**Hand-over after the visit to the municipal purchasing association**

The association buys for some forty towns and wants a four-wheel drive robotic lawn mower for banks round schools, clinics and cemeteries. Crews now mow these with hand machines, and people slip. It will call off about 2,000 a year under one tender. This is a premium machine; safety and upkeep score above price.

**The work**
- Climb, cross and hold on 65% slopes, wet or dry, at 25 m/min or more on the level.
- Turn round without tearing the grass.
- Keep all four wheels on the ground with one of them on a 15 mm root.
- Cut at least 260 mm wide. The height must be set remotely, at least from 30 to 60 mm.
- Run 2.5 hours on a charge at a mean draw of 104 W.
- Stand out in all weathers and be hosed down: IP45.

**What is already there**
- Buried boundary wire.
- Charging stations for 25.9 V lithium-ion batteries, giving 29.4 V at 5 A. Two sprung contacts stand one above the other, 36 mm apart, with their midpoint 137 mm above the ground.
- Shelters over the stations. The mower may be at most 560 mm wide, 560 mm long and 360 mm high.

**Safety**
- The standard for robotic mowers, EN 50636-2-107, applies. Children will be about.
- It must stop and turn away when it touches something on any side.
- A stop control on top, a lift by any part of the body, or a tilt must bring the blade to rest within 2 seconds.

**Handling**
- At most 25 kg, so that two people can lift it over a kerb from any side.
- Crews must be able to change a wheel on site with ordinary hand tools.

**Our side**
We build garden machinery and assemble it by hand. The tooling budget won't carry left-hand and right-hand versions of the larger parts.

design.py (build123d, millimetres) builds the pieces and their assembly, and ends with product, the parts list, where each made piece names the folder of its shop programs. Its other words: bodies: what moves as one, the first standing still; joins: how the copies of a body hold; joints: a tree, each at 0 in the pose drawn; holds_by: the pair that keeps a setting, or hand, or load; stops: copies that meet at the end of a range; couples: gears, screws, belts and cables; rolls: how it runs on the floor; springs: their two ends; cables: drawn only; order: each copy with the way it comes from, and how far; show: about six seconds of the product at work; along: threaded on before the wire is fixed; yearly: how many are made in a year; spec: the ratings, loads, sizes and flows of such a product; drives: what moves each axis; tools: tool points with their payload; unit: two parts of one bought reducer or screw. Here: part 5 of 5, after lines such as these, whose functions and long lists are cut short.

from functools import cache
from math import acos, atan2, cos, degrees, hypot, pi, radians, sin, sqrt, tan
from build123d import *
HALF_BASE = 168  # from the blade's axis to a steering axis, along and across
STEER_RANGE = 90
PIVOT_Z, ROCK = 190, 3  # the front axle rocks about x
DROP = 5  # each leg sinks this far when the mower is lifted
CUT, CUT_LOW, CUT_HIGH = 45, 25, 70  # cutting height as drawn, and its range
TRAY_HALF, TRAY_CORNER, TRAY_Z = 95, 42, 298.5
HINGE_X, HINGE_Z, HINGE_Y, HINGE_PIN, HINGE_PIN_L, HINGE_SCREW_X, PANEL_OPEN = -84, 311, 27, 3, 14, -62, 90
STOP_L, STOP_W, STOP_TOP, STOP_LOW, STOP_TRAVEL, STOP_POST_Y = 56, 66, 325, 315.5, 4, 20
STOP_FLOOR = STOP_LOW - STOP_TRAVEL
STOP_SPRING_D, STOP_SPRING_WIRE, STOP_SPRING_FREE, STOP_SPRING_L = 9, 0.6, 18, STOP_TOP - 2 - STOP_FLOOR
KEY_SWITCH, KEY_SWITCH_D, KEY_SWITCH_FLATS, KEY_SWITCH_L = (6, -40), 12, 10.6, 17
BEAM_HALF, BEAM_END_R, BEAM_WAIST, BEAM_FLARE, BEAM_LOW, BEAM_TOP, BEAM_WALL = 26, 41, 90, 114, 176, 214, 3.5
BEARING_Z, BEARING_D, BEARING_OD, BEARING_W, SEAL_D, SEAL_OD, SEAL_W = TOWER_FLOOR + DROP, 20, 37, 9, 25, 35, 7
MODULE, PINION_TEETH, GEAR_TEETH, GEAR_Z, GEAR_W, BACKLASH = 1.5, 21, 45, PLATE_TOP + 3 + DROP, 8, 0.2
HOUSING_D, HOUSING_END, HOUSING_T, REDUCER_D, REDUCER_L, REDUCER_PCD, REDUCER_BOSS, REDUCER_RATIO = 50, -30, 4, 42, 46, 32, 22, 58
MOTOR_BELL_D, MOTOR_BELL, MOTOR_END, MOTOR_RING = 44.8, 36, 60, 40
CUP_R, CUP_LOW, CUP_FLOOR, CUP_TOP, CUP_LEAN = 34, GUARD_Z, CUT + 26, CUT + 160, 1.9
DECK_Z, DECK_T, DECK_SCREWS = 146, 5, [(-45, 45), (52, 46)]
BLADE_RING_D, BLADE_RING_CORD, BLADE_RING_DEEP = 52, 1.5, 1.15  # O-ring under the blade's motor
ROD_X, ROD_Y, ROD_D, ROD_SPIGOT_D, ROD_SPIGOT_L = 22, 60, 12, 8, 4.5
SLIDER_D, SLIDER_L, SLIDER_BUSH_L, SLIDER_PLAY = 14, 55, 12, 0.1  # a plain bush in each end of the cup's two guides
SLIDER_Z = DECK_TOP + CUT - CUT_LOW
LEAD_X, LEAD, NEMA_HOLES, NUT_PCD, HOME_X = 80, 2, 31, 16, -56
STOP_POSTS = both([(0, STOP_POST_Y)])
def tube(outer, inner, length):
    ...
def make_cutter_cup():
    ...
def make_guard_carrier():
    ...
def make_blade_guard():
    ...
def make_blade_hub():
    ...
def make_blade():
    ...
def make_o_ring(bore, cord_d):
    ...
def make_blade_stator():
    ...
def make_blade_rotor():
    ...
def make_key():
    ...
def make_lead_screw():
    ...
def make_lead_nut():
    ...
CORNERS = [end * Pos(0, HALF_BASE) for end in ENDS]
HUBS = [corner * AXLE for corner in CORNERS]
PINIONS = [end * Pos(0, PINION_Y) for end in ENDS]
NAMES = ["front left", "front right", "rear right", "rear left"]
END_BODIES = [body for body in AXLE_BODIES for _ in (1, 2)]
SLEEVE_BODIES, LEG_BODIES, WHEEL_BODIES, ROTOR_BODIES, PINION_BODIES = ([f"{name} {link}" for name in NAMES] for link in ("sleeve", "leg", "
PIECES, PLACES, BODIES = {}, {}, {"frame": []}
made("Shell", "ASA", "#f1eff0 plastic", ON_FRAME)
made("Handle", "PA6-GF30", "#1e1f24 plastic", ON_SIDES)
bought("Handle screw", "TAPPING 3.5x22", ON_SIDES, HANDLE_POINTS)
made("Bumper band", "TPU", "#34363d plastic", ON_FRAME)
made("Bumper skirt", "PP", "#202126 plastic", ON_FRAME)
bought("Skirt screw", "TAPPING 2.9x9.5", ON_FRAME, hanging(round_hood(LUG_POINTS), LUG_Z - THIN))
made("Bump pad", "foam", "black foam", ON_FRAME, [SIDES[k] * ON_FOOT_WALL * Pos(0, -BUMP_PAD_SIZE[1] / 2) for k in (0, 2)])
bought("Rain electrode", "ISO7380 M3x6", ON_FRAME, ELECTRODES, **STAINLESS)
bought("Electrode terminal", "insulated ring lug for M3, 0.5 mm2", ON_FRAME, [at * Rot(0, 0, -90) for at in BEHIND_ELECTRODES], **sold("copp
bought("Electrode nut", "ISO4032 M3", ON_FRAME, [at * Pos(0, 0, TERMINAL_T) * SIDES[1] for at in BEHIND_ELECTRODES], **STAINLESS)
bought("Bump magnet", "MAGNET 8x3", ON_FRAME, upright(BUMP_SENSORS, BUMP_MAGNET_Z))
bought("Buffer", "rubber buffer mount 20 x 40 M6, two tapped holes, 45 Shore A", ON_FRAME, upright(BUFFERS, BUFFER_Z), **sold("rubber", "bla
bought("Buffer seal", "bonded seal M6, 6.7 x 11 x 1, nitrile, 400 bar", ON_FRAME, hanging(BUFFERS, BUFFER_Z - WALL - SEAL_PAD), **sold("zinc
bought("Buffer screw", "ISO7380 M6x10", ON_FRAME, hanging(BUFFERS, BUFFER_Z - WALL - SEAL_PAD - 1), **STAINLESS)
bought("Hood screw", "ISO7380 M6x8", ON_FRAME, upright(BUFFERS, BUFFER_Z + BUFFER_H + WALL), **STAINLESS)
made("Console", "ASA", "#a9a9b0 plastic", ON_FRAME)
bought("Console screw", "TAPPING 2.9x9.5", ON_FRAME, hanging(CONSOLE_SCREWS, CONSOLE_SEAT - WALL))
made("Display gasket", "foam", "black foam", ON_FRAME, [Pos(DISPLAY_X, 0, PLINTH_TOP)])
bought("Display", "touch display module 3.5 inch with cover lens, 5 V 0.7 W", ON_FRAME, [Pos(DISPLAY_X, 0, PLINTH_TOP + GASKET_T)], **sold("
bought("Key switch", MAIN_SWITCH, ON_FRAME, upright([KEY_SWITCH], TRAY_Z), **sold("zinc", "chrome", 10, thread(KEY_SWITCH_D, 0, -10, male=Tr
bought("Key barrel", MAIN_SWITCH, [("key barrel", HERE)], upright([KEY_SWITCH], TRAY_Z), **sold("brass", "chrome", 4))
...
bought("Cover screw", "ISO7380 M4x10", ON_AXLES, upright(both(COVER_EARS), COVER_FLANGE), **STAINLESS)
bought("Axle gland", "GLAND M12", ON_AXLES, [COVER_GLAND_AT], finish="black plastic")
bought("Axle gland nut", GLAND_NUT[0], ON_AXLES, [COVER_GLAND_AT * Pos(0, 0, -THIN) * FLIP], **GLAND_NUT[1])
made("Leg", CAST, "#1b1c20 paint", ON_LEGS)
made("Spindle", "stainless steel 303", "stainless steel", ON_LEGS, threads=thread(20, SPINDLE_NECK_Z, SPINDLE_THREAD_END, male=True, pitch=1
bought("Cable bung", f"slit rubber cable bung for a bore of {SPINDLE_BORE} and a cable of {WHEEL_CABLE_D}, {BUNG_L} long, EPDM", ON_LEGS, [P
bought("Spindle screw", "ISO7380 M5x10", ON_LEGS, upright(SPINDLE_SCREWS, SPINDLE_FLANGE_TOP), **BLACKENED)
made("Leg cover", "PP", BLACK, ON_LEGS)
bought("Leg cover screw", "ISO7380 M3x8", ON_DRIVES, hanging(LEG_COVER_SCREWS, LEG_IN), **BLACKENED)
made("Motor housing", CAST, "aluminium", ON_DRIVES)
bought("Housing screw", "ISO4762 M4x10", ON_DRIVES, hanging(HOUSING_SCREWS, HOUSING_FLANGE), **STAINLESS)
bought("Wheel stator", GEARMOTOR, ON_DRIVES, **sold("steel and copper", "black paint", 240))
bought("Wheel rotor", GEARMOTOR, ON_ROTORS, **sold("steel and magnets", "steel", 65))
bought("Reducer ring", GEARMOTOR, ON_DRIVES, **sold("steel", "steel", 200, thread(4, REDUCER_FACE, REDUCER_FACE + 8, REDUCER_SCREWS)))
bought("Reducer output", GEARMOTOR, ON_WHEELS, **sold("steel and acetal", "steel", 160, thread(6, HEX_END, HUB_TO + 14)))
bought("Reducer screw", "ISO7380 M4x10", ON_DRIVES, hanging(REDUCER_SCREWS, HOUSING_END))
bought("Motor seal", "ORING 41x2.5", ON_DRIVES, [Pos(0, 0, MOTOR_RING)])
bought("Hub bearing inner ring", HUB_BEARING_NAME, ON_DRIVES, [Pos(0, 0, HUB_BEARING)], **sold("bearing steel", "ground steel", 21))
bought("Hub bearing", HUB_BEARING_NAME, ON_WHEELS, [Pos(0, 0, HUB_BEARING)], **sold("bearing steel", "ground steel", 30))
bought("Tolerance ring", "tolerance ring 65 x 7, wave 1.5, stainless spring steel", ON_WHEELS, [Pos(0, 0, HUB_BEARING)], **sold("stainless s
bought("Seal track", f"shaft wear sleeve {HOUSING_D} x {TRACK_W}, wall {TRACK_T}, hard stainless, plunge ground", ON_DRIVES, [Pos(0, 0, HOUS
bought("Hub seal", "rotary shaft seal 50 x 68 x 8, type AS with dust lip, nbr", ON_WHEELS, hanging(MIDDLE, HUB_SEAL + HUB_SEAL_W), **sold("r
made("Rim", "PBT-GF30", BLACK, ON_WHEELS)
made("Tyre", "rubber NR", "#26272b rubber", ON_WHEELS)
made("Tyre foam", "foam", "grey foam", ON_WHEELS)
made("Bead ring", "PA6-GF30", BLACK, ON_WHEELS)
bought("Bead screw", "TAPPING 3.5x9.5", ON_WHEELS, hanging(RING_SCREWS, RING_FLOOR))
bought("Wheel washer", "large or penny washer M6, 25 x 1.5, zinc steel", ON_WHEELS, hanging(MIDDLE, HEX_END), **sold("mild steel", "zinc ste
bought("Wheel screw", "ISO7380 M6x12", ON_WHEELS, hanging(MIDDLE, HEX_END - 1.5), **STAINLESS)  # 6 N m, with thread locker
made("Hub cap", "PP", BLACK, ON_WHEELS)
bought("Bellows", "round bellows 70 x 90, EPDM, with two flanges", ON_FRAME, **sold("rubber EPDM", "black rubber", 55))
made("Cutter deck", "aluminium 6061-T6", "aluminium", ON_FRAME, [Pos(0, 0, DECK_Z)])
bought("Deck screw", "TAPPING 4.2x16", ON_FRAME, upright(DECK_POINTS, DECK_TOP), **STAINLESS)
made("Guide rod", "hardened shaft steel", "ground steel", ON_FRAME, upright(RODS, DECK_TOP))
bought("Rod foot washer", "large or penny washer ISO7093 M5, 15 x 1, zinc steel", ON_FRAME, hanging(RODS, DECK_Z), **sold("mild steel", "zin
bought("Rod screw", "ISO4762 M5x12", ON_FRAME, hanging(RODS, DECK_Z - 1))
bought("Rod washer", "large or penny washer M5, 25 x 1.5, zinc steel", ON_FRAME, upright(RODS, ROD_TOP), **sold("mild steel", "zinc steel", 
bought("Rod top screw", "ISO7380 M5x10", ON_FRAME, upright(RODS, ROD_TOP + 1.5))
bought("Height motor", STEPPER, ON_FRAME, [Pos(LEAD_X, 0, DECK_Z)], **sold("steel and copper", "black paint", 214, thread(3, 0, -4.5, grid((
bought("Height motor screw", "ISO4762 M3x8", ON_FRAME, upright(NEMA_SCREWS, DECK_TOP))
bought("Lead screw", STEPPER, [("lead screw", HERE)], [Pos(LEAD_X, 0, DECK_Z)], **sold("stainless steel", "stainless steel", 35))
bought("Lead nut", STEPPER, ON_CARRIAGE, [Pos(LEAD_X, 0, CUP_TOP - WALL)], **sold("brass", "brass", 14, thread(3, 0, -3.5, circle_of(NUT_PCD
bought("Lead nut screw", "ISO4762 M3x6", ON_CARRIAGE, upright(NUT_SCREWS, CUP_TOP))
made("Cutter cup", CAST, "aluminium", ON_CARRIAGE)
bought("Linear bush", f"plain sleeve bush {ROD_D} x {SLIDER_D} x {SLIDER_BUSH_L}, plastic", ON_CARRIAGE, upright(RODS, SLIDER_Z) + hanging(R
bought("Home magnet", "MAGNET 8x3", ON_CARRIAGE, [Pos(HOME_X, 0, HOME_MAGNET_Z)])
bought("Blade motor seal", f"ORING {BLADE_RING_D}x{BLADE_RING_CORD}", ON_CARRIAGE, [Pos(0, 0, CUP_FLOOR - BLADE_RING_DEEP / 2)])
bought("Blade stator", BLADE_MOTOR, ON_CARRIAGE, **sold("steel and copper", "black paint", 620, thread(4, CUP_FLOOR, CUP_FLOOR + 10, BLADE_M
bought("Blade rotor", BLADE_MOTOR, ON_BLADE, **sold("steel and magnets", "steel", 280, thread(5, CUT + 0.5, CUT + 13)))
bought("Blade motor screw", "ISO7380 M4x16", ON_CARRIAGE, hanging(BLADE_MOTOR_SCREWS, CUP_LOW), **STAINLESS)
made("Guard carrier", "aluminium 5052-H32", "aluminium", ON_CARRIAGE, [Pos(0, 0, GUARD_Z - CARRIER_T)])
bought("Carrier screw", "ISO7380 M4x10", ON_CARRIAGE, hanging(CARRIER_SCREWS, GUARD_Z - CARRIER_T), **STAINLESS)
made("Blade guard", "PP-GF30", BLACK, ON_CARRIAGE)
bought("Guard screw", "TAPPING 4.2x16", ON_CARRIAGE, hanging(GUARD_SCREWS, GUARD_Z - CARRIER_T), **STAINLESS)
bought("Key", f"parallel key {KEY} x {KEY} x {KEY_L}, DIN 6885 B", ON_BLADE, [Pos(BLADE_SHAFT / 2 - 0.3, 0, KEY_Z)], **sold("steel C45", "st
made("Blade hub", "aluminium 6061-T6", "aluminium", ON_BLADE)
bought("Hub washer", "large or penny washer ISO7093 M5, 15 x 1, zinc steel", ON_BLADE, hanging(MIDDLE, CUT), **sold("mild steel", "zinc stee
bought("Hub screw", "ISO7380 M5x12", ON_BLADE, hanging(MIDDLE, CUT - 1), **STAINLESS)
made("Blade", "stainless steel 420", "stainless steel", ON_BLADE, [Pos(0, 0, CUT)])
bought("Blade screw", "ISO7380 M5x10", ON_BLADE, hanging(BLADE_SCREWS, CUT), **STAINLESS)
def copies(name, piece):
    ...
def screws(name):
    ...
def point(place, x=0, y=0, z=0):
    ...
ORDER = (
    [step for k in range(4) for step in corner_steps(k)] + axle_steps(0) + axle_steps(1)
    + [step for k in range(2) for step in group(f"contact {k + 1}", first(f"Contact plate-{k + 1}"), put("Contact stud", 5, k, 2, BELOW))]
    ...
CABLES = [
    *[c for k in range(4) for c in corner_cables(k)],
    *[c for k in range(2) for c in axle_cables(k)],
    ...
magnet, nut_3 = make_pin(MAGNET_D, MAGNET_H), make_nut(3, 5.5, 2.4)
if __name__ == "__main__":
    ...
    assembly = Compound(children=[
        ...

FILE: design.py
        *screws("Height motor screw"),  # Height motor screw
        *copies("Lead screw", make_lead_screw()),  # Lead screw
        *copies("Lead nut", make_lead_nut()),  # Lead nut
        *screws("Lead nut screw"),  # Lead nut screw
        *copies("Cutter cup", make_cutter_cup()),  # Cutter cup
        *copies("Linear bush", tube(SLIDER_D, ROD_D + SLIDER_PLAY, SLIDER_BUSH_L)),  # Linear bush
        *copies("Home magnet", magnet),  # Home magnet
        *copies("Blade motor seal", make_o_ring(BLADE_RING_D, BLADE_RING_CORD)),  # Blade motor seal
        *copies("Blade stator", make_blade_stator()),  # Blade stator
        *copies("Blade rotor", make_blade_rotor()),  # Blade rotor
        *screws("Blade motor screw"),  # Blade motor screw
        *copies("Guard carrier", make_guard_carrier()),  # Guard carrier
        *screws("Carrier screw"),  # Carrier screw
        *copies("Blade guard", make_blade_guard()),  # Blade guard
        *screws("Guard screw"),  # Guard screw
        *copies("Key", make_key()),  # Key
        *copies("Blade hub", make_blade_hub()),  # Blade hub
        *copies("Hub washer", tube(15, 5.3, 1)),  # Hub washer
        *screws("Hub screw"),  # Hub screw
        *copies("Blade", make_blade()),  # Blade
        *screws("Blade screw"),  # Blade screw
    ])

product = {
    "name": "Four-wheel-drive robot lawn mower",
    "yearly": 2000,
    "pieces": PIECES,
    "bodies": BODIES,
    "joins": [
        ["Bumper band-1", "Shell-1", "snap"],  # stretched over the flange, and buttoned onto its studs
        *[[f"Bump pad-{n}", "Shell-1", "glue"] for n in (1, 2)],  # polyurethane adhesive
        *[[f"Bump magnet-{n}", "Shell-1", "glue"] for n in (1, 2)],
        *[[f"Catch magnet-{n}", "Console-1", "glue"] for n in (1, 2)],
        *[[f"Lid magnet-{n}", "Panel lid-1", "glue"] for n in (1, 2)],
        ["Stop magnet-1", "Stop button-1", "glue"],
        ["Battery pad-1", "Battery-1", "glue"],  # self-adhesive
        *[["Display gasket-1", other, "glue"] for other in ("Console-1", "Display-1")],  # adhesive on both faces
        ["Console gasket-1", "Console-1", "glue"],  # self-adhesive
        ["Home magnet-1", "Cutter cup-1", "glue"],
        *[[f"Hinge pin-{n}", "Hinge block-1", "press"] for n in (1, 2)],
        *[[f"Contact stud-{n}", f"Contact plate-{n}", "weld"] for n in (1, 2)],  # stud welded
        *[[f"Linear bush-{n}", "Cutter cup-1", "press"] for n in range(1, 5)],
        *[[f"Guide rod-{n}", "Cutter deck-1", "press"] for n in (1, 2)],
        *[[f"Spindle bearing-{n}", f"Bearing sleeve-{(n + 1) // 2}", "press"] for n in range(1, 9)],
        *[[f"Pivot pin-{n}", f"Pivot fork-{n}", "press"] for n in (1, 2)],
        *[[f"{part}-{n}", f"{host}-{(n + 1) // 2}", "press"] for n in range(1, 5) for part, host in (("Pivot bush", "Axle beam"), ("Spindle seal", "Axle beam"), ("Plate dowel", "Axle beam"))],
        *[[f"{part}-{n}", f"{host}-{n}", how] for n in range(1, 5) for part, host, how in (
            ("Angle magnet", "Spindle", "glue"), ("Tolerance ring", "Rim", "press"), ("Hub bearing", "Tolerance ring", "press"), ("Hub seal", "Rim", "press"),
            ("Seal track", "Motor housing", "press"), ("Cable bung", "Spindle", "press"), ("Lift switch", "Angle board", "solder"), ("Hub cap", "Wheel washer", "snap"))],
    ],
    "joints": [
        # Nothing holds the rocking axle: the ground under its wheels moves it
        {"name": "rock", "type": "hinge", "on": "frame", "moves": "front axle", "at": [-HALF_BASE, 0, PIVOT_Z], "axis": [1, 0, 0], "range": [-ROCK, ROCK], "holds_by": "load"},
        *[joint for k, name in enumerate(NAMES) for joint in (
            {"name": f"{name} drop", "type": "slide", "on": END_BODIES[k], "moves": SLEEVE_BODIES[k], "at": point(CORNERS[k], z=BEARING_Z), "axis": [0, 0, -1], "range": [0, DROP], "holds_by": "load"},
            {"name": f"{name} steering", "type": "hinge", "on": SLEEVE_BODIES[k], "moves": LEG_BODIES[k], "at": point(CORNERS[k], z=BEARING_Z), "axis": [0, 0, 1], "range": [-STEER_RANGE, STEER_RANGE]},
            {"name": f"{name} pinion", "type": "hinge", "on": END_BODIES[k], "moves": PINION_BODIES[k], "at": point(PINIONS[k], z=BEAM_TOP), "axis": [0, 0, 1]},
            {"name": f"{name} wheel", "type": "hinge", "on": LEG_BODIES[k], "moves": WHEEL_BODIES[k], "at": point(HUBS[k]), "axis": [0, -1, 0]},
            {"name": f"{name} rotor", "type": "hinge", "on": LEG_BODIES[k], "moves": ROTOR_BODIES[k], "at": point(HUBS[k], z=MOTOR_BELL), "axis": [0, -1, 0]})],
        {"name": "height", "type": "slide", "on": "frame", "moves": "carriage", "at": [ROD_X, 0, SLIDER_Z], "axis": [0, 0, 1], "range": [CUT_LOW - CUT, CUT_HIGH - CUT]},
        {"name": "lead screw", "type": "hinge", "on": "frame", "moves": "lead screw", "at": [LEAD_X, 0, DECK_Z], "axis": [0, 0, 1]},
        {"name": "blade", "type": "hinge", "on": "carriage", "moves": "blade", "at": [0, 0, CUP_FLOOR], "axis": [0, 0, -1]},
        # Two pairs of magnets keep the lid shut, and its weight keeps it open
        {"name": "panel", "type": "hinge", "on": "frame", "moves": "panel lid", "at": [HINGE_X, 0, HINGE_Z], "axis": [0, -1, 0], "range": [0, PANEL_OPEN], "holds_by": "hand"},
        {"name": "stop", "type": "slide", "on": "panel lid", "moves": "stop button", "at": [0, 0, STOP_LOW], "axis": [0, 0, -1], "range": [0, STOP_TRAVEL]},
        {"name": "key", "type": "hinge", "on": "frame", "moves": "key barrel", "at": [*KEY_SWITCH, TRAY_Z], "axis": [0, 0, 1], "range": [0, 90], "holds_by": ["Key barrel-1", "Key switch-1"]},
    ],

    "stops": [
        *[{"joint": "rock", "at": s * ROCK, "between": ["Axle beam-1", "Pivot fork-1"]} for s in (-1, 1)],
        *[{"joint": f"{name} drop", "at": at, "between": [f"Bearing sleeve-{n}", f"{other}-{(n + 1) // 2}"]} for n, name in enumerate(NAMES, 1) for at, other in ((0, "Motor plate"), (DROP, "Axle beam"))],
        {"joint": "height", "at": CUT_LOW - CUT, "between": ["Cutter cup-1", "Cutter deck-1"]},
        {"joint": "height", "at": CUT_HIGH - CUT, "between": ["Cutter cup-1", "Rod washer-1"]},
        {"joint": "panel", "at": 0, "between": ["Panel lid-1", "Console-1"]},
        {"joint": "panel", "at": PANEL_OPEN, "between": ["Panel lid-1", "Hinge block-1"]},
        {"joint": "stop", "at": 0, "between": ["Stop washer-1", "Panel lid-1"]},
        {"joint": "stop", "at": STOP_TRAVEL, "between": ["Stop button-1", "Panel lid-1"]},
    ],
    "couples": [
        *[{"follows": f"{name} pinion", "drive": f"{name} steering", "ratio": -GEAR_TEETH / PINION_TEETH, "between": [f"Steering pinion-{n}", f"Steering gear-{n}"]} for n, name in enumerate(NAMES, 1)],
        *[{"follows": f"{name} rotor", "drive": f"{name} wheel", "ratio": REDUCER_RATIO, "between": [f"Wheel rotor-{n}", f"Reducer output-{n}"], "unit": True} for n, name in enumerate(NAMES, 1)],
        {"follows": "lead screw", "drive": "height", "ratio": -360 / LEAD, "between": ["Lead screw-1", "Lead nut-1"], "unit": True},
    ],
    "drives": [
        *[{"joint": f"{name} steering", "by": [f"Steering motor-{n}", f"Steering motor shaft-{n}"], "rated": 3.6, "peak": 7, "speed": 80} for n, name in enumerate(NAMES, 1)],
        *[{"joint": f"{name} wheel", "by": [f"Wheel stator-{n}", f"Wheel rotor-{n}"], "rated": 5.1, "peak": 8, "speed": 408, "brake": True} for n, name in enumerate(NAMES, 1)],
        {"joint": "height", "by": ["Height motor-1", "Lead screw-1"], "rated": 120, "peak": 120, "speed": 8},
        {"joint": "blade", "by": ["Blade stator-1", "Blade rotor-1"], "rated": 0.45, "peak": 1, "speed": 18000},
    ],
    "tools": [{"on": "Blade-1", "at": [0, 0, CUT], "payload_kg": 0}],
    "rolls": {"along": [-1, 0, 0], "wheels": [[f"{name} wheel", f"Tyre-{n}"] for n, name in enumerate(NAMES, 1)]},
    "springs": [{"copy": f"Stop spring-{n}", "from": ["panel lid", [x, y, STOP_FLOOR]], "to": ["stop button", [x, y, STOP_FLOOR + STOP_SPRING_L]]} for n, (x, y) in enumerate(STOP_POSTS, 1)]
    + [{"copy": "Bellows-1", "from": ["carriage", [0, 0, CUP_LOW]], "to": ["frame", [0, 0, DECK_Z]]}],
    "cables": CABLES,
    "order": ORDER,
    "show": [
        {"move": {"height": -15, "blade": 720}, "seconds": 1},
        {"move": {"roll": 400, "blade": 2520}, "seconds": 1.6, "steady": True},
        {"move": {**{f"{name} steering": turn for name, turn in zip(NAMES, (-45, 45, -45, 45))}, "blade": 3600}, "seconds": 1},
        {"move": {**{f"{name} steering": 90 for name in NAMES}, "blade": 4680}, "seconds": 1.4},
        {"move": {**{f"{name} steering": 0 for name in NAMES}, "height": 25, "blade": 5400}, "seconds": 1.2},
        {"move": {"stop": STOP_TRAVEL}, "seconds": 0.3},
        {"move": {"stop": 0, "panel": 80}, "seconds": 0.8},
        {"move": {"key": 90}, "seconds": 0.4},
    ],
    "spec": {"grams": 20000, "volts": 25.9, "watts": 104, "run_hours": 2.5, "ip": 45},
}
